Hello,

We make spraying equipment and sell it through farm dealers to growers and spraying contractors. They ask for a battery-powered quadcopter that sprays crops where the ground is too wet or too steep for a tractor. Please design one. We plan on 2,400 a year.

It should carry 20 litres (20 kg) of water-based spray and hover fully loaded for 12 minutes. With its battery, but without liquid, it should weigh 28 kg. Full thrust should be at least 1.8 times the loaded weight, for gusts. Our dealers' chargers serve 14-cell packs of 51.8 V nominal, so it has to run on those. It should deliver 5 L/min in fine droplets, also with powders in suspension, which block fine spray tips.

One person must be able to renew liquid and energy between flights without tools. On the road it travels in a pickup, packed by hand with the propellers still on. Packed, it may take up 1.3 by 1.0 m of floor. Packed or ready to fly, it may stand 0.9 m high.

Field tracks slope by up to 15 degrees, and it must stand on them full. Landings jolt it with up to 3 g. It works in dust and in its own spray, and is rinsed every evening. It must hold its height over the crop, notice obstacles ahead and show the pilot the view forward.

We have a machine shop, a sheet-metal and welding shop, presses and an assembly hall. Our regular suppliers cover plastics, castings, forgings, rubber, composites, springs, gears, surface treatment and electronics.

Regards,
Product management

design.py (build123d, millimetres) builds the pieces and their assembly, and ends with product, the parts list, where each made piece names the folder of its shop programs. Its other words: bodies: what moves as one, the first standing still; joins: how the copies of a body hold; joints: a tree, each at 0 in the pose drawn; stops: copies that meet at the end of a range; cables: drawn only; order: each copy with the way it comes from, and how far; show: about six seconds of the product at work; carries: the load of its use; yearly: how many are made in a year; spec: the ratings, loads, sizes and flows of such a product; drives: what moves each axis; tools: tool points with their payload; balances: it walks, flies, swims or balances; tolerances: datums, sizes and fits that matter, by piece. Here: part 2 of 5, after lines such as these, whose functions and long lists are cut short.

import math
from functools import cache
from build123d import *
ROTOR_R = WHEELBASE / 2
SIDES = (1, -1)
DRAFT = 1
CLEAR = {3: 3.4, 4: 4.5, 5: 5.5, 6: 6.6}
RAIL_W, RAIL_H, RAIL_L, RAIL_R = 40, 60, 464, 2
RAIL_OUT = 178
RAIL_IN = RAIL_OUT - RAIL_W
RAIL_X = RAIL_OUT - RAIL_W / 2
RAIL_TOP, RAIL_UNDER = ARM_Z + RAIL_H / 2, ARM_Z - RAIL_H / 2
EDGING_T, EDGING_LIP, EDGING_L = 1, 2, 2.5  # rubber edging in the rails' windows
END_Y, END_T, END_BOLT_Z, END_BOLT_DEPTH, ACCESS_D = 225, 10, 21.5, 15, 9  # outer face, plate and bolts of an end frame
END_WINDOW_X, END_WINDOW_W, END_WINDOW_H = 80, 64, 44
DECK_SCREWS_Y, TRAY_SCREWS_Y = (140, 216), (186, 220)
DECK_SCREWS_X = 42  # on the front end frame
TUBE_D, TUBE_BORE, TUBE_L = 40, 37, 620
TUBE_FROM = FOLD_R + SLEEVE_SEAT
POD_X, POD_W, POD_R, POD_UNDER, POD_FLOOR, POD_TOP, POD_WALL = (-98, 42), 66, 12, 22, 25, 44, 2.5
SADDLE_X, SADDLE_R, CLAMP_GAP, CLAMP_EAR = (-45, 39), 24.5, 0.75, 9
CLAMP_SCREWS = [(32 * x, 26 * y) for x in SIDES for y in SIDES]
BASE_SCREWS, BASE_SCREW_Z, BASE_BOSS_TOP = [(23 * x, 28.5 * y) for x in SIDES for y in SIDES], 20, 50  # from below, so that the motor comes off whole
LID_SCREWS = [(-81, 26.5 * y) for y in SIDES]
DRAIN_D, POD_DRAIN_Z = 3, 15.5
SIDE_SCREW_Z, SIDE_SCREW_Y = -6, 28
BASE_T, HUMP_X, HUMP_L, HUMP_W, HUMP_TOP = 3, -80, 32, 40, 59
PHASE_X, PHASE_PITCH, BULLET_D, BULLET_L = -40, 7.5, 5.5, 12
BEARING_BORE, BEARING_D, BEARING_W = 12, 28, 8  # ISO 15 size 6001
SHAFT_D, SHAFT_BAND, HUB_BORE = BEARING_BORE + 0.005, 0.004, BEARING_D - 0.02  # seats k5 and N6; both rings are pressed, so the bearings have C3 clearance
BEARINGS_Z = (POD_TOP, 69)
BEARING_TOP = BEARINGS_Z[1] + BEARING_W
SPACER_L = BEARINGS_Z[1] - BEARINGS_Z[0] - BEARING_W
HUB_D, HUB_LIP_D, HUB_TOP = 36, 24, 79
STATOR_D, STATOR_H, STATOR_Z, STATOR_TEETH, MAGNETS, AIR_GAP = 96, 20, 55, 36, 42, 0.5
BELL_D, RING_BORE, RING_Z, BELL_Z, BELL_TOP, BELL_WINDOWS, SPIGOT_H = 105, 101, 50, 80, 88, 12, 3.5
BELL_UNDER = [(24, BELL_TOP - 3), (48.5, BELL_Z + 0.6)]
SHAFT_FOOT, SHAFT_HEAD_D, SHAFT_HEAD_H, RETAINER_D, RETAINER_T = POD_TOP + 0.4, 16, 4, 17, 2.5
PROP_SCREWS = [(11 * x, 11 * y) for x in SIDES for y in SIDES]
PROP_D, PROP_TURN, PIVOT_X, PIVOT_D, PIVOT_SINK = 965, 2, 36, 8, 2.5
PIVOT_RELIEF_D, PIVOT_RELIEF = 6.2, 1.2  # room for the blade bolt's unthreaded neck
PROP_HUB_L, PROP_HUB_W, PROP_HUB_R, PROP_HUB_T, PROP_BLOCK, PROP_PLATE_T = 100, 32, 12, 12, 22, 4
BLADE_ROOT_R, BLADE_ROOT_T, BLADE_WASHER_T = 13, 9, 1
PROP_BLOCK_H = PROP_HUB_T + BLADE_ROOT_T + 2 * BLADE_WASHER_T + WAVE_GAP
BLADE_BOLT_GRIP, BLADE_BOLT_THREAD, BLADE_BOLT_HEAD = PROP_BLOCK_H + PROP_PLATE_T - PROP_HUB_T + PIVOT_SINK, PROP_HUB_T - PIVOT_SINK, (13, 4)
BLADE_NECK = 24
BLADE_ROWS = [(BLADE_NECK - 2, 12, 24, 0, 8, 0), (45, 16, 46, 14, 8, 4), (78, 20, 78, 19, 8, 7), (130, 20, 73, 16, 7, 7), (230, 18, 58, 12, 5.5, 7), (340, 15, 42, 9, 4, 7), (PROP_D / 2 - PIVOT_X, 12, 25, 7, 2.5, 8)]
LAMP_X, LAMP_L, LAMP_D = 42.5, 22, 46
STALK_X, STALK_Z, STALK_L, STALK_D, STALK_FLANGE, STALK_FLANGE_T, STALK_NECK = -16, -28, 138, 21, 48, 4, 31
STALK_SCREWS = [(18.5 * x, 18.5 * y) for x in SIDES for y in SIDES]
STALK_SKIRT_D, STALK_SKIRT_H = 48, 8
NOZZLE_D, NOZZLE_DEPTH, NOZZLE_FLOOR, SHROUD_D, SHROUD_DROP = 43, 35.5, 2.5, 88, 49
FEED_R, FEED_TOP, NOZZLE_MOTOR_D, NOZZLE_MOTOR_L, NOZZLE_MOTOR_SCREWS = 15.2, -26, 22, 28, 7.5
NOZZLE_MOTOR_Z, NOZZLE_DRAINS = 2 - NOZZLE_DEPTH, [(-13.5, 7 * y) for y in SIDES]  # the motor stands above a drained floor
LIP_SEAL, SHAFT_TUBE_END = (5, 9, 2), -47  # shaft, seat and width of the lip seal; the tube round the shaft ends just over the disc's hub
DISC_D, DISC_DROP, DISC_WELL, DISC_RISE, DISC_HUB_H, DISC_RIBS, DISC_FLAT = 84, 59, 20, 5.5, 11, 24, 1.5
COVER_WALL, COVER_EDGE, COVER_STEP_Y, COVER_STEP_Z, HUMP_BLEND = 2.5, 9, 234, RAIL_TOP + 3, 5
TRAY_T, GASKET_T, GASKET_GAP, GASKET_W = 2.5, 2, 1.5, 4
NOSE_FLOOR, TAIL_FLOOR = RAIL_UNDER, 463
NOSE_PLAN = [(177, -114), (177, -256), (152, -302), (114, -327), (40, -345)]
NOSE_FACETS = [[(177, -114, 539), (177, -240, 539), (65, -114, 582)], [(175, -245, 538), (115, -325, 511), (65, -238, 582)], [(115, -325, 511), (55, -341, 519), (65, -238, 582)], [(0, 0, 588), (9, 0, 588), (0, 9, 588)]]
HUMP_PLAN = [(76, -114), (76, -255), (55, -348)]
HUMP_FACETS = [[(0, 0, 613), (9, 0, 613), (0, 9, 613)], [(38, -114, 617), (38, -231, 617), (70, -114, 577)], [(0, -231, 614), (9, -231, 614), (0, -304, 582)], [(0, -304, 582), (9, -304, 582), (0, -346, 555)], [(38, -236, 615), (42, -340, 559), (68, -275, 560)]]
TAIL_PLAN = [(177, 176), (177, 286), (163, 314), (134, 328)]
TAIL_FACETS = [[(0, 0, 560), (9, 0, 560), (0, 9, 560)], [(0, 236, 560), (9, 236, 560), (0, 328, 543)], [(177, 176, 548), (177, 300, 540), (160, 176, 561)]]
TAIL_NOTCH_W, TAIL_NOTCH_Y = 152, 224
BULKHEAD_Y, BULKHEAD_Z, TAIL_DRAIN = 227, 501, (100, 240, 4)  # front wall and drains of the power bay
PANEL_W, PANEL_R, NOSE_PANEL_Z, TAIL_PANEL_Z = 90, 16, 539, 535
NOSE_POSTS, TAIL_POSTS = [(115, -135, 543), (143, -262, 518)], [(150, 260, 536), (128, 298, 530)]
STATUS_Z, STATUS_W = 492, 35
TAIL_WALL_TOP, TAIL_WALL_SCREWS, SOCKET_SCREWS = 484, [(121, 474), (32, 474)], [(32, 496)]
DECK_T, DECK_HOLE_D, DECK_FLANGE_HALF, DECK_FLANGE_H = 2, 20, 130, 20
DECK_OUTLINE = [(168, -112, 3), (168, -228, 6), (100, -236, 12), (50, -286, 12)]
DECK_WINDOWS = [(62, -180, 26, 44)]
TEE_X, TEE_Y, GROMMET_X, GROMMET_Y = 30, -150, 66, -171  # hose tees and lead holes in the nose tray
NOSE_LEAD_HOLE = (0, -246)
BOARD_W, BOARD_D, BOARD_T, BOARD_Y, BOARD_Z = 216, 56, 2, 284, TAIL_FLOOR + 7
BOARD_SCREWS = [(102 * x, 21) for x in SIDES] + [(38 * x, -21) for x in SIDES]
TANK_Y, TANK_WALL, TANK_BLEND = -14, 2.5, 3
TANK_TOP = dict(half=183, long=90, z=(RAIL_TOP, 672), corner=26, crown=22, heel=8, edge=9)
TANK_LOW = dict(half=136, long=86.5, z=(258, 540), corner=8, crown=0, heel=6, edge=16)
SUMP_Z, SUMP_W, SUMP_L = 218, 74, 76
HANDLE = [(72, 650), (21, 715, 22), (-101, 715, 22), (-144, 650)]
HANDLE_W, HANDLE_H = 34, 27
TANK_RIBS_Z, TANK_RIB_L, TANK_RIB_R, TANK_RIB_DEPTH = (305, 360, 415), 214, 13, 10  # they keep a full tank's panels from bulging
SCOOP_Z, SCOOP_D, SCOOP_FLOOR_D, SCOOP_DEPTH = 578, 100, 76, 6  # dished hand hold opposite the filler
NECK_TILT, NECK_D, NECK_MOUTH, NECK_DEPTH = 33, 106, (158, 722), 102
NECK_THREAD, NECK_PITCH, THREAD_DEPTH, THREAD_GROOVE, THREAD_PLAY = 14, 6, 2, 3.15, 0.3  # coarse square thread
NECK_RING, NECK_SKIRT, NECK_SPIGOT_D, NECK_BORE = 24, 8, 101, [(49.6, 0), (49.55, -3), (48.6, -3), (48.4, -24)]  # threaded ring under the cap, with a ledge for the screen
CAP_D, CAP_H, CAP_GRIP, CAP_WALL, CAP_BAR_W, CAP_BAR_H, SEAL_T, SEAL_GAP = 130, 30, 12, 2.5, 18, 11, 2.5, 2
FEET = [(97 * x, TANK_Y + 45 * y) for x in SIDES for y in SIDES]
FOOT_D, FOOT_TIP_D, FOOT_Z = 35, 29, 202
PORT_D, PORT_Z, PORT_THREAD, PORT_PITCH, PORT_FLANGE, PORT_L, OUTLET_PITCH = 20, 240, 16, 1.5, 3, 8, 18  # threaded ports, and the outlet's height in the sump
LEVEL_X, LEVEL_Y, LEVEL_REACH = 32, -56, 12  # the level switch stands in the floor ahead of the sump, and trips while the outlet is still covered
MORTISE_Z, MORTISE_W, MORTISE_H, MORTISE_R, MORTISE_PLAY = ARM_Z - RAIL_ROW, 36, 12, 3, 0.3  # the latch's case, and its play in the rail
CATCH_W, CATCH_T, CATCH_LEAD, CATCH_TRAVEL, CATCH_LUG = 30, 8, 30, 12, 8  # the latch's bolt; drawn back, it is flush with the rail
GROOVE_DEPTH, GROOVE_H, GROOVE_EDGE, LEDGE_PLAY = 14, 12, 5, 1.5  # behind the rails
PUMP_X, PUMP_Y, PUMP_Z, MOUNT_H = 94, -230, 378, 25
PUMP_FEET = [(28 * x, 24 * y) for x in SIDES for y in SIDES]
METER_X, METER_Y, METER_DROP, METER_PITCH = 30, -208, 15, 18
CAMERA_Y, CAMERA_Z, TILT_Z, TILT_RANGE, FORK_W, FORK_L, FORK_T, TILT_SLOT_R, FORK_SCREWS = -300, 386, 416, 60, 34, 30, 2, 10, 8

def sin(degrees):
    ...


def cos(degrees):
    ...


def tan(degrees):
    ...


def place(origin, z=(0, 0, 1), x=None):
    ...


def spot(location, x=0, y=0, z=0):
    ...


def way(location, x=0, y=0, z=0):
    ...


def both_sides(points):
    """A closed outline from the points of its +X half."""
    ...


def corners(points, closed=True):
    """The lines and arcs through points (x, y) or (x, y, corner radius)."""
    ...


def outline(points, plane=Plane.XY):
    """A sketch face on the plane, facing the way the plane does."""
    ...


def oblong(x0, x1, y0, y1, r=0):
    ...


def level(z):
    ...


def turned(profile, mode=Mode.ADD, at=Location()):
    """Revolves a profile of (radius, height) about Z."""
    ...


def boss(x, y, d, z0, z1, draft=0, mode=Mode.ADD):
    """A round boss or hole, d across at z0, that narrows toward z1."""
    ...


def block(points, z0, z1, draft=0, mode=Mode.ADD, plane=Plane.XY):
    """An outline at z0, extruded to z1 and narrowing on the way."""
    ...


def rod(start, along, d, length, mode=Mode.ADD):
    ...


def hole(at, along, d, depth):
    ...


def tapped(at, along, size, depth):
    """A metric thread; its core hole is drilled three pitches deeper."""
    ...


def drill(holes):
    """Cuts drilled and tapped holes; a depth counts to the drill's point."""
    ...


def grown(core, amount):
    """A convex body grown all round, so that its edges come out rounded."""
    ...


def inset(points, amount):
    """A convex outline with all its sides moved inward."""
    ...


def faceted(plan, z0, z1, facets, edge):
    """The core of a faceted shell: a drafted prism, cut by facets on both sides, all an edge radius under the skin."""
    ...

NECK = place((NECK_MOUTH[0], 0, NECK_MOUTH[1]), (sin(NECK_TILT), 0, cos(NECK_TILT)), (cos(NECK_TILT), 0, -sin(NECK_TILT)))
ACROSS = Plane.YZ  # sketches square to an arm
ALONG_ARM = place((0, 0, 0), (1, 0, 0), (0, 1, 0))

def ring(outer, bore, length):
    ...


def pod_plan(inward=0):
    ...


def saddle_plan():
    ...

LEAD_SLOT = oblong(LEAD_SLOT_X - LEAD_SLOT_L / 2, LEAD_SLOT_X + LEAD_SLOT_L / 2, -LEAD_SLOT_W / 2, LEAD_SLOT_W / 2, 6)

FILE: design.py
MOUNT_HOLES = [tapped((x, y, POD_TOP), (0, 0, -1), 4, 10) for x, y in LID_SCREWS] + [tapped((x, y, CLAMP_GAP), (0, 0, 1), 4, 12) for x, y in CLAMP_SCREWS] + [
    hole((x, y, POD_TOP), (0, 0, -1), CLEAR[4], POD_TOP - BASE_SCREW_Z + 2) for x, y in BASE_SCREWS] + [hole((0, side * SADDLE_R, POD_DRAIN_Z), (0, -side, 0), DRAIN_D, 5.5) for side in SIDES]


def make_motor_mount(raw=False):
    """Upper half of the tube clamp, with the drained well of the speed controller; its middle boss holds the lower bearing up."""
    with BuildPart() as mount:
        block(pod_plan(), POD_TOP, POD_UNDER, DRAFT)
        block(saddle_plan(), POD_UNDER, CLAMP_GAP, DRAFT)
        for x, y in CLAMP_SCREWS:
            boss(x, y, 9.6, POD_UNDER, CLAMP_GAP, DRAFT)
        for x, y in BASE_SCREWS:
            block(oblong(x - math.copysign(4.5, x), x + math.copysign(9, x), y - math.copysign(7, y), y + math.copysign(3.8, y), 2), POD_UNDER, BASE_SCREW_Z, 3)
        with BuildPart(mode=Mode.SUBTRACT):
            block(pod_plan(POD_WALL), POD_TOP, POD_FLOOR, 2)
            for x, y in BASE_SCREWS + LID_SCREWS:
                block(oblong(x - 4.5, x + 4.5, y - math.copysign(4.5, y), 2 * y, 4), POD_FLOOR, POD_TOP, 2, Mode.SUBTRACT)
        with BuildPart(mode=Mode.SUBTRACT):
            for side in SIDES:
                block(oblong(SADDLE_X[0] + 3, SADDLE_X[1] - 4, side * 12, side * 21, 1.5), POD_FLOOR, 14, 2)
            rod((-60, 0, 0), (1, 0, 0), TUBE_D + 6, 120, Mode.SUBTRACT)
        boss(0, 0, 32, 13, POD_TOP, 2)
        boss(0, 0, HUB_LIP_D, POD_TOP, 10, 2, Mode.SUBTRACT)
        block(LEAD_SLOT, POD_FLOOR, 12, 2, Mode.SUBTRACT)
        rod((-120, 0, 0), (1, 0, 0), TUBE_D, 200, Mode.SUBTRACT)
        if not raw:
            drill(MOUNT_HOLES)
    return mount.part


CAP_HOLES = [tapped((STALK_X + x, y, STALK_Z), (0, 0, 1), 3, 8) for x, y in STALK_SCREWS] + [tapped((STALK_X, side * SIDE_SCREW_Y, SIDE_SCREW_Z), (0, -side, 0), 4, 12) for side in SIDES]


def make_clamp_cap(raw=False):
    """Lower half of the tube clamp; carries the nozzle stalk."""
    with BuildPart() as cap:
        rod((-60, 0, 0), (1, 0, 0), 2 * SADDLE_R - 1, 120)
        block(oblong(*SADDLE_X, -30, 30), -CLAMP_GAP, -30, DRAFT, Mode.INTERSECT)
        for x, y in CLAMP_SCREWS:
            block(oblong(x - 5, x + 5, y - math.copysign(9, y), y + math.copysign(5, y), 2.5), -CLAMP_GAP, -CLAMP_EAR, 1.5)
        block(oblong(STALK_X - 4.5, STALK_X + 4.5, -SIDE_SCREW_Y - 0.05, SIDE_SCREW_Y + 0.05, 1.5), -CLAMP_GAP, -12, 0.6)
        for x, y in STALK_SCREWS:
            boss(STALK_X + x, y, 7.8, -5, STALK_Z, 1.5)
        boss(STALK_X, 0, 27, -14, STALK_Z, 1.5)
        boss(STALK_X, 0, 20, STALK_Z, -12, 2, Mode.SUBTRACT)
        rod((-60, 0, 0), (1, 0, 0), TUBE_D, 120, Mode.SUBTRACT)
        for x, y in CLAMP_SCREWS:
            boss(x, y, CLEAR[4] + 0.5, -CLAMP_EAR, 0, 2, Mode.SUBTRACT)
        if not raw:
            drill(CAP_HOLES)
    return cap.part


def make_lead_bush():
    """Lines the way from the tube into the stalk"""
    with BuildPart() as bush:
        turned([(8.5, STALK_Z - 1.5), (12, STALK_Z - 1.5), (12, STALK_Z), (10.4, STALK_Z), (10, -17), (8.5, -17)], at=Pos(STALK_X, 0))
    return bush.part


def make_slot_bush():
    """Lines the lead slot of tube and mount"""
    with BuildPart() as bush:
        block(LEAD_SLOT, 12, POD_FLOOR - 0.5)
        block([(*p, LEAD_SLOT[0][2] - EDGING_T) for p in inset(LEAD_SLOT, EDGING_T)], 12, POD_FLOOR, mode=Mode.SUBTRACT)
        rod((-60, 0, 0), (1, 0, 0), TUBE_BORE - 2, 60, Mode.SUBTRACT)
    return bush.part


def phase_slot(grow=0):
    return oblong(PHASE_X - 4.5 - grow, PHASE_X + 4.5 + grow, -12 - grow, 12 + grow, 3 + grow)


BASE_HOLES = [tapped((x, y, POD_TOP), (0, 0, 1), 4, BASE_BOSS_TOP - POD_TOP + 1.5) for x, y in BASE_SCREWS]


def make_motor_base(raw=False):
    """Lid of the controller well, with the capacitor hump and the hub that carries bearings and stator."""
    top = POD_TOP + BASE_T
    with BuildPart() as base:
        block(pod_plan(), POD_TOP, top, 2)
        hump = oblong(HUMP_X - HUMP_L / 2, HUMP_X + HUMP_L / 2, -HUMP_W / 2, HUMP_W / 2, 6)
        block(hump, top, HUMP_TOP, 3)
        fillet(base.edges().group_by(Axis.Z)[-1], 3)
        block(oblong(HUMP_X - HUMP_L / 2 + 2.4, HUMP_X + HUMP_L / 2 - 2.4, 2.4 - HUMP_W / 2, HUMP_W / 2 - 2.4, 3.6), POD_TOP, HUMP_TOP - 2.5, 3, Mode.SUBTRACT)
        boss(0, 0, HUB_D + 4, top, STATOR_Z, 1.5)
        if raw:
            boss(0, 0, HUB_D + 1.5, STATOR_Z, HUB_TOP, DRAFT)
            boss(0, 0, BEARING_D - 0.6, POD_TOP, BEARING_TOP - 0.4, DRAFT, Mode.SUBTRACT)
        else:
            boss(0, 0, HUB_D - 0.04, STATOR_Z, HUB_TOP)
            turned([(0, POD_TOP), (BEARING_D / 2 + 0.4, POD_TOP), (HUB_BORE / 2, POD_TOP + 0.4), (HUB_BORE / 2, BEARING_TOP), (0, BEARING_TOP)], Mode.SUBTRACT)
        boss(0, 0, HUB_LIP_D, BEARING_TOP - 1, HUB_TOP, mode=Mode.SUBTRACT)
        block(phase_slot(), top, POD_TOP, 2, Mode.SUBTRACT)
        for x, y in LID_SCREWS:
            boss(x, y, CLEAR[4] + 0.2, top, POD_TOP, 2, Mode.SUBTRACT)
        for x, y in BASE_SCREWS:
            boss(x, y, 8.4, top, BASE_BOSS_TOP, 3)
        if not raw:
            drill(BASE_HOLES)
    return base.part


def make_bell(raw=False):
    """Slotted top of the rotor: the magnet ring is bonded on its spigot, the propeller screwed to its bosses."""
    stock = 0.4 * raw
    with BuildPart() as bell:
        spigot = RING_BORE / 2 - 0.02 + stock
        turned([(0, BELL_TOP), (25, BELL_TOP), (BELL_D / 2 - 2, BELL_Z + 3.4), (BELL_D / 2, BELL_Z + 2), (BELL_D / 2, BELL_Z), (spigot, BELL_Z), (spigot - stock / 4, BELL_Z - SPIGOT_H),
                (BELL_UNDER[1][0] + 0.2, BELL_Z - SPIGOT_H), BELL_UNDER[1], BELL_UNDER[0], (9, BELL_UNDER[0][1]), (8.2, BEARING_TOP - stock), (0, BEARING_TOP - stock)])
        for x, y in PROP_SCREWS:
            boss(x, y, 8.6, BELL_TOP - 1, BELL_Z, 2)
        for k in range(BELL_WINDOWS):
            block([(28, -4.5, 2), (45, -8.5, 2), (45, 8.5, 2), (28, 4.5, 2)], BELL_TOP, BELL_Z, 3, Mode.SUBTRACT, Plane(Rot(0, 0, (k + 0.5) * 360 / BELL_WINDOWS)))
        if raw:
            boss(0, 0, BEARING_BORE - 0.6, BEARING_TOP - stock, BELL_TOP, 2, Mode.SUBTRACT)
        else:
            boss(0, 0, BEARING_BORE - 0.03, BEARING_TOP, BELL_TOP, mode=Mode.SUBTRACT)
            for x, y in PROP_SCREWS:
                boss(x, y, 4, BELL_Z, BELL_TOP, mode=Mode.SUBTRACT)
    return bell.part


SHAFT_PROFILE = [(BEARING_BORE / 2 - 0.5, SHAFT_FOOT), (SHAFT_D / 2, SHAFT_FOOT + 0.8), (SHAFT_D / 2, BELL_TOP), (SHAFT_HEAD_D / 2 - 0.02, BELL_TOP), (SHAFT_HEAD_D / 2 - 0.02, BELL_TOP + SHAFT_HEAD_H - 0.5), (SHAFT_HEAD_D / 2 - 0.52, BELL_TOP + SHAFT_HEAD_H)]
SHAFT_THREAD = tapped((0, 0, SHAFT_FOOT), (0, 0, 1), 5, 12)
SHAFT_SEAT = (SHAFT_D / 2, 0, BEARINGS_Z[1])


def make_motor_shaft():
    """Its head takes the lift from the bell and centres the propeller hub."""
    with BuildPart() as shaft:
        turned([(0, SHAFT_FOOT), *SHAFT_PROFILE, (0, BELL_TOP + SHAFT_HEAD_H)])
        drill([SHAFT_THREAD])
    return shaft.part


INNER_SPACER, OUTER_SPACER = (15, 12.2), (27.9, 25)


def make_inner_spacer():
    return ring(*INNER_SPACER, SPACER_L)


def make_outer_spacer():
    return ring(*OUTER_SPACER, SPACER_L)


def make_retainer():
    return ring(RETAINER_D, CLEAR[5], RETAINER_T)


PROP_PLAN = oblong(-PROP_HUB_L / 2, PROP_HUB_L / 2, -PROP_HUB_W / 2, PROP_HUB_W / 2, PROP_HUB_R)


def make_prop_hub():
    """Its middle block spaces the top plate and stops the folding blades."""
    with BuildPart() as hub:
        block(PROP_PLAN, 0, PROP_HUB_T)
        block(oblong(-PROP_BLOCK, PROP_BLOCK, -PROP_HUB_W / 2, PROP_HUB_W / 2), PROP_HUB_T, PROP_BLOCK_H)
        boss(0, 0, SHAFT_HEAD_D, 0, PROP_BLOCK_H, mode=Mode.SUBTRACT)
        for x, y in PROP_SCREWS:
            boss(x, y, CLEAR[4], 0, PROP_BLOCK_H, mode=Mode.SUBTRACT)
        for side in SIDES:
            boss(side * PIVOT_X, 0, 6, 0, PROP_HUB_T, mode=Mode.SUBTRACT)
            boss(side * PIVOT_X, 0, PIVOT_RELIEF_D, PROP_HUB_T - PIVOT_SINK - PIVOT_RELIEF, PROP_HUB_T, mode=Mode.SUBTRACT)
            boss(side * PIVOT_X, 0, PIVOT_D, PROP_HUB_T - PIVOT_SINK, PROP_HUB_T, mode=Mode.SUBTRACT)
    return hub.part


def make_prop_plate():
    with BuildPart() as plate:
        block(PROP_PLAN, 0, PROP_PLATE_T)
        for x, y in PROP_SCREWS:
            boss(x, y, CLEAR[4], 0, PROP_PLATE_T, mode=Mode.SUBTRACT)
        for side in SIDES:
            boss(side * PIVOT_X, 0, PIVOT_D, 0, PROP_PLATE_T, mode=Mode.SUBTRACT)
    return plate.part


def hex_socket(across, top, depth):
    with BuildSketch(level(top)) as socket:
        RegularPolygon(across / 2, 6, major_radius=False)
    extrude(socket.sketch, -depth, mode=Mode.SUBTRACT)


def shoulder_screw(d, grip, size, thread, head):
    with BuildPart() as screw:
        turned([(0, head[1]), (head[0] / 2 - 0.5, head[1]), (head[0] / 2, head[1] - 0.5), (head[0] / 2, 0), (d / 2 - 0.02, 0), (d / 2 - 0.02, -grip), (size / 2, -grip), (size / 2, -grip - thread), (0, -grip - thread)])
        hex_socket(4, head[1], 3)
    return screw.part


def make_blade_bolt():
    return shoulder_screw(PIVOT_D, BLADE_BOLT_GRIP, 6, BLADE_BOLT_THREAD, BLADE_BOLT_HEAD)


def aerofoil(x, lead, chord, pitch, thickness, rise):
    """A cambered section square to the blade, its leading edge toward +Y."""
    def point(t, side):
        height = side * thickness * 1.3 * math.sqrt(t) * (1 - t) + side * 0.3 * t + chord * pitch / 100 * t * (1 - t)
        return Vector(x, lead - chord * t * cos(pitch) - height * sin(pitch), rise - chord * t * sin(pitch) + height * cos(pitch))
    steps = (1, 0.75, 0.5, 0.25, 0.08)
    skin = Edge.make_spline([*(point(t, 1) for t in steps), point(0, 0), *(point(t, -1) for t in reversed(steps))], parameters=list(range(11)))
    return Face(Wire([skin, Edge.make_line(point(1, -1), point(1, 1))]))


def make_blade_ccw():
    with BuildPart() as blade:
        loft([aerofoil(*row) for row in BLADE_ROWS[:3]], ruled=True)
        loft([aerofoil(*row) for row in BLADE_ROWS[2:]])
        block([(-BLADE_ROOT_R, -BLADE_ROOT_R, BLADE_ROOT_R), (BLADE_NECK, -BLADE_ROOT_R), (BLADE_NECK, BLADE_ROOT_R), (-BLADE_ROOT_R, BLADE_ROOT_R, BLADE_ROOT_R)], -BLADE_ROOT_T / 2, BLADE_ROOT_T / 2)
        boss(0, 0, PIVOT_D + 0.05, -10, 10, mode=Mode.SUBTRACT)
    return blade.part


def make_blade_cw():
    return mirror(make_blade_ccw(), Plane.XZ)


def make_stator():
    """Spoked laminations with one coil on each tooth"""
    with BuildPart() as stator:
        with BuildSketch(level(STATOR_Z)):
            Circle(34)
            Circle(29, mode=Mode.SUBTRACT)
            Circle(HUB_D / 2 + 3)
            with PolarLocations(25, 6):
                Rectangle(12, 5)
            with PolarLocations(40, STATOR_TEETH):
                Rectangle(14, 3)
            with PolarLocations(STATOR_D / 2 - 0.9, STATOR_TEETH):
                Rectangle(1.6, 6.4)
            Circle(HUB_D / 2, mode=Mode.SUBTRACT)
        extrude(amount=STATOR_H)
        with BuildSketch(level(STATOR_Z - 3)):
            with PolarLocations(40.5, STATOR_TEETH):
                Rectangle(10, 5.8)
        extrude(amount=STATOR_H + 6)
    return stator.part


def make_magnet_ring():
    with BuildPart() as magnets:
        turned(oblong(RING_BORE / 2, BELL_D / 2, RING_Z, BELL_Z))
        with BuildSketch(level(STATOR_Z)):
            with PolarLocations(STATOR_D / 2 + AIR_GAP + 1.2, MAGNETS):
                Rectangle(2.4, 6)
        extrude(amount=STATOR_H)
    return magnets.part


ESC_TOP, PHASE_PLUG_TOP = POD_TOP - 3, POD_TOP + BASE_T + 2
PHASES = [(PHASE_X, k * PHASE_PITCH) for k in (-1, 0, 1)]


def make_phase_plug():
    """Rubber plug on the stator's leads: it seals the slot in the base, and its bullets enter the controller as the motor is set down"""
    with BuildPart() as plug:
        block(phase_slot(1.5), POD_TOP + BASE_T, PHASE_PLUG_TOP)
        block(phase_slot(), POD_TOP + BASE_T, ESC_TOP, 2)
        for x, y in PHASES:
            turned([(0, ESC_TOP - BULLET_L), (BULLET_D / 2, ESC_TOP - BULLET_L, 2), (BULLET_D / 2, ESC_TOP), (0, ESC_TOP)], at=Pos(x, y))
    return plug.part


def make_speed_controller():
    """Potted board with two capacitors under the hump and three sockets for the motor"""
    with BuildPart() as controller:
        block(oblong(-93, -18, -20, 20, 3), POD_FLOOR, ESC_TOP)
        for side in SIDES:
            boss(HUMP_X, side * 8, 15, ESC_TOP, HUMP_TOP - 4)
        for x, y in PHASES:
            boss(x, y, BULLET_D, ESC_TOP, ESC_TOP - BULLET_L - 0.5, mode=Mode.SUBTRACT)
    return controller.part


def make_arm_lamp():
    """Cap with a lens over the end of the tube."""
    tube_end = TUBE_FROM + TUBE_L - ROTOR_R
    with BuildPart() as lamp:
        turned([(TUBE_D / 2 + 0.05, LAMP_X), (LAMP_D / 2, LAMP_X), (LAMP_D / 2, LAMP_X + LAMP_L - 6, 3), (16, LAMP_X + LAMP_L - 5), (15, LAMP_X + LAMP_L, 2), (0, LAMP_X + LAMP_L + 1), (0, tube_end), (TUBE_D / 2 + 0.05, tube_end)], at=ALONG_ARM)
        block(oblong(-9, 9, -32, -21, 4), LAMP_X + 3, LAMP_X + 15, plane=ACROSS)
    return lamp.part


# ---------------------------------------------------------------- Nozzle
STALK_BORE = [(13.4, 0), (12.9, 1 - STALK_NECK), (8.2, -STALK_NECK - 3), (7.4, -114)]
STALK_MOUTH = [STALK_BORE[-1], (19.3, 3 - STALK_L), (19.4, -STALK_L), (NOZZLE_D / 2 + 0.1, -STALK_L), (NOZZLE_D / 2 + 0.25, -STALK_L - STALK_SKIRT_H)]
NOZZLE_SCREW_DROP = STALK_SKIRT_H / 2
STALK_HOLES = [hole((x, y, 0), (0, 0, -1), CLEAR[3], 7) for x, y in STALK_SCREWS] + [hole((x, y, -STALK_NECK - STALK_FLANGE_T - 1), (0, 0, 1), 6.5, 9) for x, y in STALK_SCREWS] + [
    hole((0, side * STALK_SKIRT_D / 2, -STALK_L - NOZZLE_SCREW_DROP), (0, -side, 0), 3.1, 5) for side in SIDES]


def make_stalk(raw=False):
    """Hollow stalk for hose and lead, with a square head and the cap of the nozzle; it parts along a diagonal."""
    half = STALK_FLANGE / 2
    with BuildPart() as stalk:
        turned([*STALK_BORE, *STALK_MOUTH[1:], (STALK_SKIRT_D / 2, -STALK_L - STALK_SKIRT_H), (STALK_SKIRT_D / 2, 1 - STALK_L), (22, 4 - STALK_L), (STALK_D / 2, -113), (STALK_D / 2, -STALK_NECK - 6), (16, -STALK_NECK - 2), (16, -13), (19, -12), (19, -10), (16, -9), (16, 0)])
        for top, lean in ((0, 0), (-STALK_NECK, 0.2)):
            with BuildPart():
                block(oblong(-half, half, -half, half, 5), top + 1, top - STALK_FLANGE_T - 1)
                wedge = [(-35, top - lean * 2), (0, top), (35, top - lean * 2), (35, top - STALK_FLANGE_T + 0.35), (0, top - STALK_FLANGE_T), (-35, top - STALK_FLANGE_T + 0.35)]
                block(wedge, -40, 40, mode=Mode.INTERSECT, plane=Plane(Rot(0, 0, 45) * Plane.XZ.location))
                turned([(0, 0), *STALK_BORE, (0, STALK_BORE[-1][1])], Mode.SUBTRACT)
        if not raw:
            drill(STALK_HOLES)
    return stalk.part


NOZZLE_HOLES = [hole((0, side * NOZZLE_D / 2, -NOZZLE_SCREW_DROP), (0, -side, 0), 2.3, 10) for side in SIDES] + [tapped((FEED_R, 0, -NOZZLE_DEPTH - NOZZLE_FLOOR), (0, 0, 1), 5, NOZZLE_DEPTH + NOZZLE_FLOOR + FEED_TOP + 1.6)]
NOZZLE_UNDER = [(0, -NOZZLE_DEPTH - NOZZLE_FLOOR), (21, -NOZZLE_DEPTH - NOZZLE_FLOOR), (SHROUD_D / 2 - 2.6, 4.6 - SHROUD_DROP), (SHROUD_D / 2 - 2.2, -SHROUD_DROP)]


def make_nozzle_housing(raw=False):
    """Drained motor cup with the feed channel in its wall, and the shroud over the disc."""
    under = -NOZZLE_DEPTH - NOZZLE_FLOOR
    with BuildPart() as housing:
        turned([*NOZZLE_UNDER, (SHROUD_D / 2, -SHROUD_DROP), (SHROUD_D / 2 - 0.3, 6.4 - SHROUD_DROP, 2), (NOZZLE_D / 2 + 0.4, -NOZZLE_DEPTH, 2), (NOZZLE_D / 2, 0), (19.4, 0), (19, -NOZZLE_DEPTH), (0, -NOZZLE_DEPTH)])
        boss(FEED_R, 0, 8.2, -NOZZLE_DEPTH, FEED_TOP, 0.6)
        boss(FEED_R, 0, 3.5, FEED_TOP, under, mode=Mode.SUBTRACT)
        for side in SIDES:
            block(oblong(-3.2, 3.2, side * 14, side * 20.5), -NOZZLE_DEPTH, 0, 0.6)
            boss(0, side * NOZZLE_MOTOR_SCREWS, 6.6, -NOZZLE_DEPTH, NOZZLE_MOTOR_Z, DRAFT)
        boss(0, 0, LIP_SEAL[1] + 4, -NOZZLE_DEPTH, NOZZLE_MOTOR_Z, DRAFT)
        boss(0, 0, 8.8, under, SHAFT_TUBE_END, DRAFT)
        boss(0, 0, LIP_SEAL[1], NOZZLE_MOTOR_Z, NOZZLE_MOTOR_Z - LIP_SEAL[2], mode=Mode.SUBTRACT)
        boss(0, 0, LIP_SEAL[0] + 0.6, NOZZLE_MOTOR_Z, SHAFT_TUBE_END, mode=Mode.SUBTRACT)
        for side in SIDES:
            boss(0, side * NOZZLE_MOTOR_SCREWS, CLEAR[3], NOZZLE_MOTOR_Z, under, mode=Mode.SUBTRACT)
        for x, y in NOZZLE_DRAINS:
            boss(x, y, DRAIN_D, -NOZZLE_DEPTH, under, mode=Mode.SUBTRACT)
        if not raw:
            drill(NOZZLE_HOLES)
    return housing.part


def make_spray_disc():
    """The liquid drops into the well and leaves between the ribs; a flat in the bore takes the drive."""
    with BuildPart() as disc:
        rim = DISC_D / 2
        turned([(0, 0), (DISC_WELL, 0), (rim, DISC_RISE), (rim - 0.1, DISC_RISE + 1.8), (DISC_WELL - 0.2, 2), (4.6, 2), (4.4, DISC_HUB_H), (0, DISC_HUB_H)])
        for k in range(DISC_RIBS):
            block([(23, -0.7), (rim - 1, -0.7), (rim - 1, 0.7), (23, 0.7)], 0, 2.6, DRAFT, plane=Plane(Rot(0, 0, k * 360 / DISC_RIBS) * Pos(0, 0, -3.5) * Rot(0, -13.6, 0) * Pos(1.4, 0, 0)))
        with BuildSketch():
            Circle(2.05)
            with Locations((DISC_FLAT + 1.05, 0)):
                Rectangle(2, 5, mode=Mode.SUBTRACT)
        extrude(amount=DISC_HUB_H, mode=Mode.SUBTRACT)
    return disc.part


def make_nozzle_motor():
    with BuildPart() as case:
        turned([(2.55, 0), (NOZZLE_MOTOR_D / 2, 0), (NOZZLE_MOTOR_D / 2, NOZZLE_MOTOR_L, 1), (0, NOZZLE_MOTOR_L), (0, NOZZLE_MOTOR_L - 2), (2.55, NOZZLE_MOTOR_L - 2), (2.55, NOZZLE_MOTOR_L - 5), (6, NOZZLE_MOTOR_L - 5), (6, 7), (2.55, 7)])
        for side in SIDES:
            boss(0, side * NOZZLE_MOTOR_SCREWS, 3, 0, 5, mode=Mode.SUBTRACT)
    return case.part


DISC_SEAT = DISC_HUB_H - DISC_DROP - NOZZLE_MOTOR_Z


def make_nozzle_rotor():
    with BuildPart() as rotor:
        end = DISC_SEAT - DISC_HUB_H
        turned([(0, end - 4.5), (2, end - 4.5), (2, DISC_SEAT), (2.5, DISC_SEAT), (2.5, 7.1), (5.7, 7.1), (5.7, NOZZLE_MOTOR_L - 5.1), (2.5, NOZZLE_MOTOR_L - 5.1), (2.5, NOZZLE_MOTOR_L - 2.5), (0, NOZZLE_MOTOR_L - 2.5)])
        block(oblong(DISC_FLAT, 3, -3, 3), end - 4.5, DISC_SEAT, mode=Mode.SUBTRACT)
    return rotor.part


VALVE_H, VALVE_THREAD = 16, 10


def make_check_valve():
    with BuildPart() as valve:
        turned([(1.3, -VALVE_THREAD), (2.5, -VALVE_THREAD), (2.5, 0), (3.6, 0), (3.6, 6), (2, 6.5), (2, VALVE_H - 4), (2.4, VALVE_H - 4), (2, VALVE_H), (1.3, VALVE_H)])
    return valve.part

# ---------------------------------------------------------------- Covers and trays
@cache
def nose_body(wall=0):
    with BuildPart() as body:
        for plan, facets in ((NOSE_PLAN, NOSE_FACETS), (HUMP_PLAN, HUMP_FACETS)):
            add(grown(faceted(plan, NOSE_FLOOR - 12, 630, facets, COVER_EDGE), COVER_EDGE - wall).split(level(NOSE_FLOOR)))
        if not wall:
            fillet([edge for edge in body.edges(Select.NEW).sort_by(Axis.X) if edge.center().Z > NOSE_FLOOR + 1], HUMP_BLEND)
        split(bisect_by=level(NOSE_FLOOR + GASKET_GAP - bool(wall)))
    return body.part


@cache
def tail_body(wall=0):
    with BuildPart() as body:
        add(grown(faceted(TAIL_PLAN, TAIL_FLOOR - 2, 580, TAIL_FACETS, COVER_EDGE), COVER_EDGE - wall))
        split(bisect_by=level(TAIL_FLOOR + GASKET_GAP - bool(wall)))
    return body.part


def panel(floor, top, inward=0):
    """Outline of the dark panel in the middle of nose and tail, seen from ahead."""
    half = PANEL_W / 2 - inward
    return both_sides([(half + 1, floor), (half - 1, top - inward, PANEL_R - inward)])


def frame_step(sy, floor):
    """What the rails take out of a cover's skirt."""
    return [(0, floor - 5), (sy * (COVER_STEP_Y + 1.5), floor - 5), (sy * COVER_STEP_Y, COVER_STEP_Z, 3), (0, COVER_STEP_Z)]


def cover(body, sy, floor, panel_top, posts):
    with BuildPart() as shell:
        add(body())
        with BuildPart(mode=Mode.SUBTRACT):
            add(body(COVER_WALL))
            for x, y, z in posts:
                for side in SIDES:
                    boss(side * x, y, 7.6, z, z + 40, -DRAFT, Mode.SUBTRACT)
        for x, y, z in posts:
            for side in SIDES:
                boss(side * x, y, 2.8, z, z + 15, mode=Mode.SUBTRACT)
        block(frame_step(sy, floor), -200, 200, mode=Mode.SUBTRACT, plane=Plane.YZ)
        block(panel(floor, panel_top), -sy * 315, -sy * 360, mode=Mode.SUBTRACT, plane=Plane.XZ)
    return shell.part


def make_nose_cover():
    return cover(nose_body, -1, NOSE_FLOOR, NOSE_PANEL_Z, NOSE_POSTS)


def make_tail_cover():
    with BuildPart() as shell:
        add(cover(tail_body, 1, TAIL_FLOOR, TAIL_PANEL_Z, TAIL_POSTS))
        with BuildPart():  # the bulkhead laps behind the end frame
            block(both_sides([(RAIL_IN - 1.5, BULKHEAD_Z), (RAIL_IN - 1, COVER_STEP_Z + 0.5), (RAIL_OUT, COVER_STEP_Z + 0.5), (RAIL_OUT, 570)]), -END_Y + 5, -END_Y - 5, plane=Plane.XZ)
            block([(BULKHEAD_Y - 0.7, BULKHEAD_Z), (BULKHEAD_Y + 0.7, BULKHEAD_Z), (BULKHEAD_Y + 1.35, 570), (BULKHEAD_Y - 1.35, 570)], -200, 200, mode=Mode.INTERSECT, plane=Plane.YZ)
            add(tail_body(COVER_WALL / 2), mode=Mode.INTERSECT)
        block(oblong(-TAIL_NOTCH_W / 2 - 1, TAIL_NOTCH_W / 2 + 1, 150, TAIL_NOTCH_Y, 12), RAIL_TOP, 570, DRAFT, Mode.SUBTRACT)
    return shell.part


def rim(plan, sy, inward=0):
    """The left half of a cover's lower edge, from the end of the rail to the middle."""
    points = inset(both_sides(plan), inward)[:len(plan)] if inward else plan
    return [(points[1][0], sy * (COVER_STEP_Y + 2)), *((x, y, COVER_EDGE - inward) for x, y in points[1:])]


def tray_features(plan, sy, floor, panel_y, panel_top, posts):
    """What both trays carry: a lip inside the cover's skirt, the dark panel, and the hollow posts for the cover's screws."""
    with BuildPart() as lip:
        block(both_sides(rim(plan, sy, GASKET_W + 0.2)), floor, floor + 8, DRAFT)
        block(both_sides([(x, y - sy * (k == 0), *r) for k, (x, y, *r) in enumerate(rim(plan, sy, GASKET_W + 2.2))]), floor + 8, floor, DRAFT, Mode.SUBTRACT)
        block(oblong(-PANEL_W / 2 - 3, PANEL_W / 2 + 3, sy * 300, sy * 360), floor, floor + 8, mode=Mode.SUBTRACT)
    add(lip.part)
    with BuildPart() as tongue:
        block(panel(floor, panel_top, 0.4), -sy * 300, -sy * 360, plane=Plane.XZ)
        block([(sy * panel_y, floor), (sy * (panel_y - 1), panel_top), (sy * (panel_y - 2.8), panel_top), (sy * (panel_y - 3.7), floor)], -60, 60, mode=Mode.INTERSECT, plane=Plane.YZ)
    add(tongue.part)
    for x, y, z in posts:
        for side in SIDES:
            boss(side * x, y, 12.6, z, floor, -0.7)
            boss(side * x, y, 8, z - TRAY_T, floor - TRAY_T, -0.7, Mode.SUBTRACT)
            boss(side * x, y, 3.8, z - TRAY_T, z, mode=Mode.SUBTRACT)


NOSE_PANEL_Y, TAIL_PANEL_Y = -HUMP_PLAN[-1][1] - 0.3, TAIL_PLAN[-1][1] - 0.3
PUMP_MOUNTS = [(side * PUMP_X + x, PUMP_Y + y) for side in SIDES for x, y in PUMP_FEET]
METER_SCREWS = [(side * METER_X + x * METER_PITCH / 2, METER_Y) for side in SIDES for x in SIDES]
FORK_BOLTS = [(0, CAMERA_Y + y * FORK_SCREWS) for y in SIDES]
NOSE_TRAY_HOLES = [(side * RAIL_X, -y, CLEAR[4]) for side in SIDES for y in TRAY_SCREWS_Y] + [(*p, CLEAR[4]) for p in PUMP_MOUNTS + FORK_BOLTS] + [(*p, CLEAR[3]) for p in METER_SCREWS] + [
    (side * TEE_X, TEE_Y, 12.3) for side in SIDES] + [(side * GROMMET_X, GROMMET_Y, 16) for side in SIDES] + [(*NOSE_LEAD_HOLE, 16)]


def make_nose_tray():
    """Floor of the avionics bay, screwed under the rails."""
    with BuildPart() as tray:
        edge = rim(NOSE_PLAN, -1)
        plan = [(RAIL_IN - 2, -108, 3), (RAIL_IN - 2, -176, 3), (edge[0][0], -176, 3), *edge[1:-1], (56, -341), (52, -NOSE_PANEL_Y - 0.3, 3)]
        block(both_sides(plan), NOSE_FLOOR - TRAY_T, NOSE_FLOOR)
        tray_features(NOSE_PLAN, -1, NOSE_FLOOR, NOSE_PANEL_Y, NOSE_PANEL_Z, NOSE_POSTS)
        for x, y, d in NOSE_TRAY_HOLES:
            boss(x, y, d, NOSE_FLOOR - TRAY_T, NOSE_FLOOR, mode=Mode.SUBTRACT)
    return tray.part


TAIL_WALL_T = 3
TAIL_TRAY_HOLES = [hole((side * x, END_Y, z), (0, 1, 0), CLEAR[4], 6) for side in SIDES for x, z in TAIL_WALL_SCREWS] + [hole((0, TAIL_PANEL_Y, STATUS_Z), (0, -1, 0), 8, 8)]


def make_tail_tray(raw=False):
    """Floor of the power bay, screwed to the rear end frame; carries the distribution board."""
    with BuildPart() as tray:
        edge = rim(TAIL_PLAN, 1)
        block(both_sides([(RAIL_IN - 2, END_Y), (RAIL_IN - 2, RAIL_L / 2 + 1), (edge[0][0], RAIL_L / 2 + 1), *edge[1:]]), TAIL_FLOOR - TRAY_T, TAIL_FLOOR)
        tray_features(TAIL_PLAN, 1, TAIL_FLOOR, TAIL_PANEL_Y, TAIL_PANEL_Z, TAIL_POSTS)
        with BuildPart():
            low, gap = TAIL_FLOOR + 4, END_WINDOW_W / 2
            block(both_sides([(RAIL_IN - 2.5, TAIL_FLOOR), (RAIL_IN - 3, TAIL_WALL_TOP, 3), (END_WINDOW_X + gap + 1, TAIL_WALL_TOP, 3), (END_WINDOW_X + gap, low, 2), (END_WINDOW_X - gap, low, 2), (END_WINDOW_X - gap - 1, TAIL_WALL_TOP, 3)]), -END_Y, -END_Y - 5, plane=Plane.XZ)
            block([(END_Y, TAIL_FLOOR), (END_Y + TAIL_WALL_T + 0.1, TAIL_FLOOR), (END_Y + TAIL_WALL_T - 0.1, TAIL_WALL_TOP), (END_Y + 0.2, TAIL_WALL_TOP)], -200, 200, mode=Mode.INTERSECT, plane=Plane.YZ)
        for x, y in BOARD_SCREWS:
            boss(x, BOARD_Y + y, 6.6, BOARD_Z, TAIL_FLOOR, -DRAFT)
            boss(x, BOARD_Y + y, 2.3, BOARD_Z, TAIL_FLOOR - 1, mode=Mode.SUBTRACT)
        for side in SIDES:
            boss(side * TAIL_DRAIN[0], *TAIL_DRAIN[1:], TAIL_FLOOR, TAIL_FLOOR - TRAY_T, mode=Mode.SUBTRACT)
        if not raw:
            drill(TAIL_TRAY_HOLES)
    return tray.part


def gasket_outline(plan, sy):
    """A strip under one side of a cover's skirt, from the rail to the panel."""
    ends, x = [], PANEL_W / 2 + 14
    for inward in (0, GASKET_W):
        points = both_sides(rim(plan, sy, inward))
        kept = [p for p in points[:len(plan)] if p[0] > x]
        a, b = kept[-1], points[len(kept)]
        ends.append([*kept, (x, a[1] + (b[1] - a[1]) * (x - a[0]) / (b[0] - a[0]))])
    return ends[0] + ends[1][::-1]


def make_nose_gasket():
    """Squeezed by a quarter. The nose cover only sheds spray: its tray drains toward the tank, and the modules on the deck are sealed units."""
    with BuildPart() as gasket:
        block(gasket_outline(NOSE_PLAN, -1), 0, GASKET_T)
    return gasket.part


def make_tail_gasket():
    with BuildPart() as gasket:
        block(gasket_outline(TAIL_PLAN, 1), 0, GASKET_T)
    return gasket.part


DECK_SCREWS = [(side * RAIL_X, -y) for side in SIDES for y in DECK_SCREWS_Y] + [(side * DECK_SCREWS_X, END_T / 2 - END_Y) for side in SIDES]
DECK_POST_HOLES = [(side * NOSE_POSTS[0][0], NOSE_POSTS[0][1]) for side in SIDES]
DECK_CUTOUTS = [oblong(side * x - w / 2, side * x + w / 2, y - l / 2, y + l / 2, 5) for x, y, w, l in DECK_WINDOWS for side in (SIDES if x else (1,))]


def make_deck():
    """Screwed to both rails and the end frame; a flange stiffens its free edge, so that it rings well above the rotors' 73 Hz"""
    edge, t = DECK_OUTLINE[0][1], DECK_T
    with BuildPart() as deck:
        block(both_sides(DECK_OUTLINE), 0, DECK_T)
        flange = [(edge - 1, t), (edge + 2 * t, t, 2 * t), (edge + 2 * t, t - DECK_FLANGE_H), (edge + t, t - DECK_FLANGE_H), (edge + t, 0, t), (edge - 1, 0)]
        block(flange, -DECK_FLANGE_HALF, DECK_FLANGE_HALF, plane=Plane.YZ)
        for cutout in DECK_CUTOUTS:
            block(cutout, 0, DECK_T, mode=Mode.SUBTRACT)
        for points, d in ((DECK_SCREWS, CLEAR[4]), (DECK_POST_HOLES, DECK_HOLE_D)):
            for x, y in points:
                boss(x, y, d, 0, DECK_T, mode=Mode.SUBTRACT)
    return deck.part


# ---------------------------------------------------------------- Tank
def tank_core(half, long, z, corner, crown, heel, edge):
    """A chamfered box that leans in from the parting plane, an edge radius under the skin."""
    x, y, low, high = half - edge, long - edge, z[0] + edge, z[1] - edge
    front = [(x - heel, low), (x, low + heel), *([(x, high - crown), (x - crown, high)] if crown else [(x, high)])]
    with BuildPart() as core:
        for side in SIDES:
            block(both_sides(front), 0, side * y, DRAFT, plane=Plane.XZ)
        block(both_sides([(x - corner, -y), (x + 1, corner + 1 - y), (x + 1, y - corner - 1), (x - corner, y)]), low - 1, high + 1, mode=Mode.INTERSECT)
        if crown:
            block(both_sides([(y, low - 1), (y, high - crown), (y - crown - 1, high + 1)]), -half, half, mode=Mode.INTERSECT, plane=Plane.YZ)
    return core.part


def sump_core(edge=8):
    low, top, half = SUMP_Z + edge, TANK_LOW["z"][0] + 14, SUMP_W / 2 - 3
    with BuildPart() as core:
        for side in SIDES:
            block(both_sides([(half, low), (half + top - low, top)]), 0, side * (SUMP_L / 2 - edge), DRAFT, plane=Plane.XZ)
    return core.part


def tank_groove(side, grow):
    """Section of the groove for a latch, grown all round: a level ledge under the bolt, and a sloping roof."""
    floor, ledge, r = TANK_LOW["half"] - GROOVE_DEPTH - grow, MORTISE_Z - CATCH_T / 2 - LEDGE_PLAY, TANK_BLEND + grow
    top = ledge + GROOVE_H + grow * tan(22.5)
    return [(side * RAIL_IN, ledge - grow), (side * floor, ledge - grow, r), (side * floor, top, r), (side * RAIL_IN, top + RAIL_IN - floor)]


def tank_low(wall):
    """What hangs between the rails. The latches' grooves run right through along the mould's pull, and widen from the parting plane."""
    reach = TANK_LOW["long"]
    with BuildPart() as low:
        add(grown(tank_core(**TANK_LOW), TANK_LOW["edge"] - wall))
        split(bisect_by=Plane.XZ)
        for side in SIDES:
            block(tank_groove(side, wall + reach * tan(DRAFT)), reach, 0, DRAFT, Mode.SUBTRACT, Plane.XZ)
            fillet([edge for edge in low.edges(Select.NEW) if edge.center().Y < -0.01], GROOVE_EDGE - wall)
        mirror(about=Plane.XZ)
    return low.part


@cache
def tank_body(wall=0, past=0):
    """Shouldered body, sump, hollow handle and slanted neck, blended into one another; with a wall, the room inside."""
    with BuildPart() as body:
        add(grown(tank_core(**TANK_TOP), TANK_TOP["edge"] - wall))
        add(tank_low(wall))
        fillet(body.edges(Select.NEW), TANK_BLEND + wall)
        add(grown(sump_core(), 8 - wall))
        fillet(body.edges(Select.NEW), TANK_BLEND + wall)
        path = Plane.XZ.location * Wire(corners(HANDLE, closed=False))
        with BuildSketch(Plane(path @ 0, x_dir=(0, 1, 0), z_dir=path % 0)):
            Ellipse(HANDLE_W / 2 - wall, HANDLE_H / 2 - wall)
        sweep(path=path)
        fillet(body.edges(Select.NEW), TANK_BLEND + wall)
        step, spigot = -NECK_RING - NECK_SKIRT - 0.5 - wall / 2, NECK_SPIGOT_D / 2 - 1.1 * wall
        turned([(0, -NECK_DEPTH), (NECK_D / 2 - wall, -NECK_DEPTH), (NECK_D / 2 - wall, step - 3.5), (spigot, step), (spigot, past - NECK_RING), (0, past - NECK_RING)], at=NECK)
        fillet([edge for edge in body.edges(Select.NEW) if spot(NECK.inverse(), *edge.center()).Z < step - 4], TANK_BLEND + wall)
        for side in SIDES:
            for z in TANK_RIBS_Z:
                r, half = TANK_RIB_R + wall, TANK_RIB_L / 2 + wall
                turned([(0, -half), (r, -half, r), (r, half, r), (0, half)], Mode.SUBTRACT, place((0, side * (TANK_LOW["long"] + TANK_RIB_R - TANK_RIB_DEPTH), z), (1, 0, 0), (0, side, 0)))
                fillet(body.edges(Select.NEW), 5 - wall)
        rim, floor = SCOOP_D / 2 + wall / 4, SCOOP_FLOOR_D / 2 + wall / 4
        turned([(0, -SCOOP_DEPTH - wall), (floor, -SCOOP_DEPTH - wall, 8 + wall), (2 * rim - floor, SCOOP_DEPTH - wall), (0, SCOOP_DEPTH - wall)], Mode.SUBTRACT, place((-TANK_TOP["half"], 0, SCOOP_Z), (-1, 0, 0), (0, 0, 1)))
    return body.part


OUTLET = place((0, -SUMP_L / 2, PORT_Z), (0, -1, 0), (1, 0, 0))
LEVEL_PORT = place((LEVEL_X, LEVEL_Y, TANK_LOW["z"][0] - LEVEL_Y * tan(DRAFT)), (0, -sin(DRAFT), -cos(DRAFT)), (1, 0, 0))
TANK_HOLES = [hole(port.position, way(port, z=-1), PORT_D, 12) for port in (OUTLET, LEVEL_PORT)]


def make_tank():
    with BuildPart() as tank:
        add(tank_body())
        add(tank_body(TANK_WALL, 1), mode=Mode.SUBTRACT)
        drill(TANK_HOLES)
    return tank.part


THREAD_ROOT, NECK_RELIEF, NECK_LEAD = NECK_D / 2 - THREAD_DEPTH, (-NECK_THREAD - 1, -NECK_THREAD - 6), 2


def square_thread(r0, r1, start, turns):
    """Cuts a right-hand groove from r0 to r1; on the +X side the middle of its lowest turn lies at start."""
    with BuildPart(mode=Mode.PRIVATE) as groove:
        sweep(outline(oblong(r0, r1, -THREAD_GROOVE / 2, THREAD_GROOVE / 2), Plane.XZ), Edge.make_helix(NECK_PITCH, NECK_PITCH, (r0 + r1) / 2), is_frenet=True)
    for k in range(turns):
        add(Pos(0, 0, start + k * NECK_PITCH) * groove.part, mode=Mode.SUBTRACT)


NECK_GROOVE_Z = sum(NECK_RELIEF) / 2


def make_filler_neck(raw=False):
    """Threaded ring, spin-welded over the outside of the tank's neck, which the mould sizes; its origin lies in the mouth.
    The shop has no unscrewing or split thread cores, so the threads of ring and cap are cut"""
    r, foot, socket = NECK_D / 2, -NECK_RING - NECK_SKIRT, NECK_SPIGOT_D / 2
    cut = [(r + 0.3, -NECK_RING), (r, -NECK_RING), (r, NECK_RELIEF[1]), *((THREAD_ROOT, z) for z in NECK_RELIEF[::-1]), (r, NECK_RELIEF[0]), (r, -NECK_LEAD), (THREAD_ROOT, 0)]
    with BuildPart() as neck:
        turned([*NECK_BORE, (socket + 0.05, -NECK_RING), (socket + 0.2, foot), (r + 0.38, foot), *([(r + 0.06, 0)] if raw else cut)])
        if not raw:
            square_thread(THREAD_ROOT + 0.01, r + 1, NECK_GROOVE_Z, 4)
    return neck.part


FOOT_TOP = TANK_LOW["z"][0] + (FEET[0][1] - TANK_Y) * tan(DRAFT)


def make_tank_foot():
    """Hollow foot; its rim slopes with the tank's floor, to which it is welded."""
    with BuildPart() as foot:
        h = FOOT_TOP - FOOT_Z + 1
        turned([(0, 0), (FOOT_TIP_D / 2, 0, 4), (FOOT_D / 2, h), (FOOT_D / 2 - 2.5, h), (FOOT_TIP_D / 2 - 2.4, 2.5, 1.5), (0, 2.5)])
        split(bisect_by=Plane((0, 0, h - 1), z_dir=(0, -sin(DRAFT), cos(DRAFT))), keep=Keep.BOTTOM)
    return foot.part


CAP_TOP = SEAL_GAP + CAP_WALL
VENT_D = 8
CAP_MINOR, CAP_RELIEF_D, CAP_RELIEF = 2 * (THREAD_ROOT + THREAD_PLAY), NECK_D + 2 * THREAD_PLAY, (0.5, -5)  # core of the thread, and its relief groove
CAP_GROOVE_Z = NECK_GROOVE_Z - NECK_PITCH / 2
SEAL_SEAT = CAP_MINOR - 0.6


def make_filler_cap(raw=False):
    """Screw cap with a lugged flange to grip and a raised bar; its origin lies in the mouth of the neck."""
    skirt, low = NECK_D / 2, CAP_TOP - CAP_H
    threaded = [(SEAL_SEAT / 2, CAP_RELIEF[0]), *((CAP_RELIEF_D / 2, z) for z in CAP_RELIEF), (CAP_MINOR / 2, CAP_RELIEF[1]), (CAP_MINOR / 2, -NECK_THREAD)]
    bore = [(SEAL_SEAT / 2, SEAL_GAP), *([(CAP_MINOR / 2 - 0.1, -NECK_THREAD)] if raw else threaded)]
    with BuildPart() as cap:
        turned([(0, SEAL_GAP), *bore, (skirt + 0.5, -NECK_THREAD), (skirt + 0.7, low), (skirt + 2.4, low), (skirt + 2.8, SEAL_GAP), (CAP_D / 2 - 2.6, SEAL_GAP), (CAP_D / 2 - 2.3, -CAP_GRIP), (CAP_D / 2, -CAP_GRIP), (CAP_D / 2 - 0.4, CAP_TOP, 2.5),
                (37, CAP_TOP), (36, CAP_TOP + 1.2), (0, CAP_TOP + 1.2)])
        for wall, mode in ((0, Mode.ADD), (CAP_WALL, Mode.SUBTRACT)):
            reach = (CAP_D / 2 - 5, skirt - 7)[bool(wall)]
            block(oblong(-reach, reach, wall - CAP_BAR_W / 2, CAP_BAR_W / 2 - wall, 4), CAP_TOP - wall - 0.5, CAP_TOP + CAP_BAR_H - wall, 3, mode)
        for side in SIDES:
            block(oblong(side * (skirt - 4.5), side * (CAP_D / 2 - 7.5), 2.8 - CAP_BAR_W / 2, CAP_BAR_W / 2 - 2.8, 2), CAP_TOP + CAP_BAR_H, CAP_TOP, 2, Mode.SUBTRACT)
            block(oblong(-1.6, 1.6, side * (CAP_D / 2 - 1.5), side * (CAP_D / 2 + 6), 1), -CAP_GRIP, 0, DRAFT)
        boss(0, 0, VENT_D, 0, 30, mode=Mode.SUBTRACT)
        if not raw:
            square_thread(CAP_MINOR / 2 - 0.3, CAP_RELIEF_D / 2 - 0.01, CAP_GROOVE_Z, 3)
    return cap.part


SEAL_D = (SEAL_SEAT + 1, NECK_D - 13)


def make_cap_seal():
    return ring(*SEAL_D, SEAL_T)


def make_vent_valve():
    """Umbrella valve that lets air in as the tank empties"""
    with BuildPart() as valve:
        turned([(1, -7), (VENT_D / 2 - 0.5, -7), (VENT_D / 2 + 0.7, -CAP_WALL), (VENT_D / 2 + 0.3, -CAP_WALL), (VENT_D / 2 + 0.3, 0), (5.5, 0), (5, 1.5), (1, 1.5)])
    return valve.part


def make_fill_screen():
    """Mesh basket that hangs on the ledge in the neck and lifts out"""
    r, ledge = NECK_BORE[2]
    with BuildPart() as screen:
        turned([(r + 0.7, ledge + 2), (r + 0.7, ledge), (r - 0.4, ledge), (r - 0.6, -10), (r - 9, -70), (0, -70), (0, -69), (r - 10, -69), (r - 1.6, -10), (r - 1.6, ledge + 2)])
    return screen.part


def make_port_boss():
    """Spin-welded into the tank's wall"""
    with BuildPart() as port:
        turned([(PORT_THREAD / 2, -PORT_L), (PORT_D / 2 - 0.5, -PORT_L), (PORT_D / 2, -TANK_WALL), (PORT_D / 2, 0), (PORT_D / 2 + 3, 0), (PORT_D / 2 + 3, PORT_FLANGE), (PORT_THREAD / 2, PORT_FLANGE)])
    return port.part


def port_fitting(reach):
    """What screws into a port: probe, thread and a hexagon with a bonded seal."""
    turned([(0, -reach), (6.5, -reach, 2), (6.5, -PORT_L), (PORT_THREAD / 2, -PORT_L), (PORT_THREAD / 2, PORT_FLANGE), (0, PORT_FLANGE)])
    with BuildSketch(level(PORT_FLANGE)) as hexagon:
        RegularPolygon(11, 6, major_radius=False)
    extrude(hexagon.sketch, FITTING_TOP - PORT_FLANGE)


FITTING_TOP, COUPLING_FACE, COUPLING_STEM, COUPLING_END, LEVEL_PLUG_END = 9, 26, 11, 50, 34
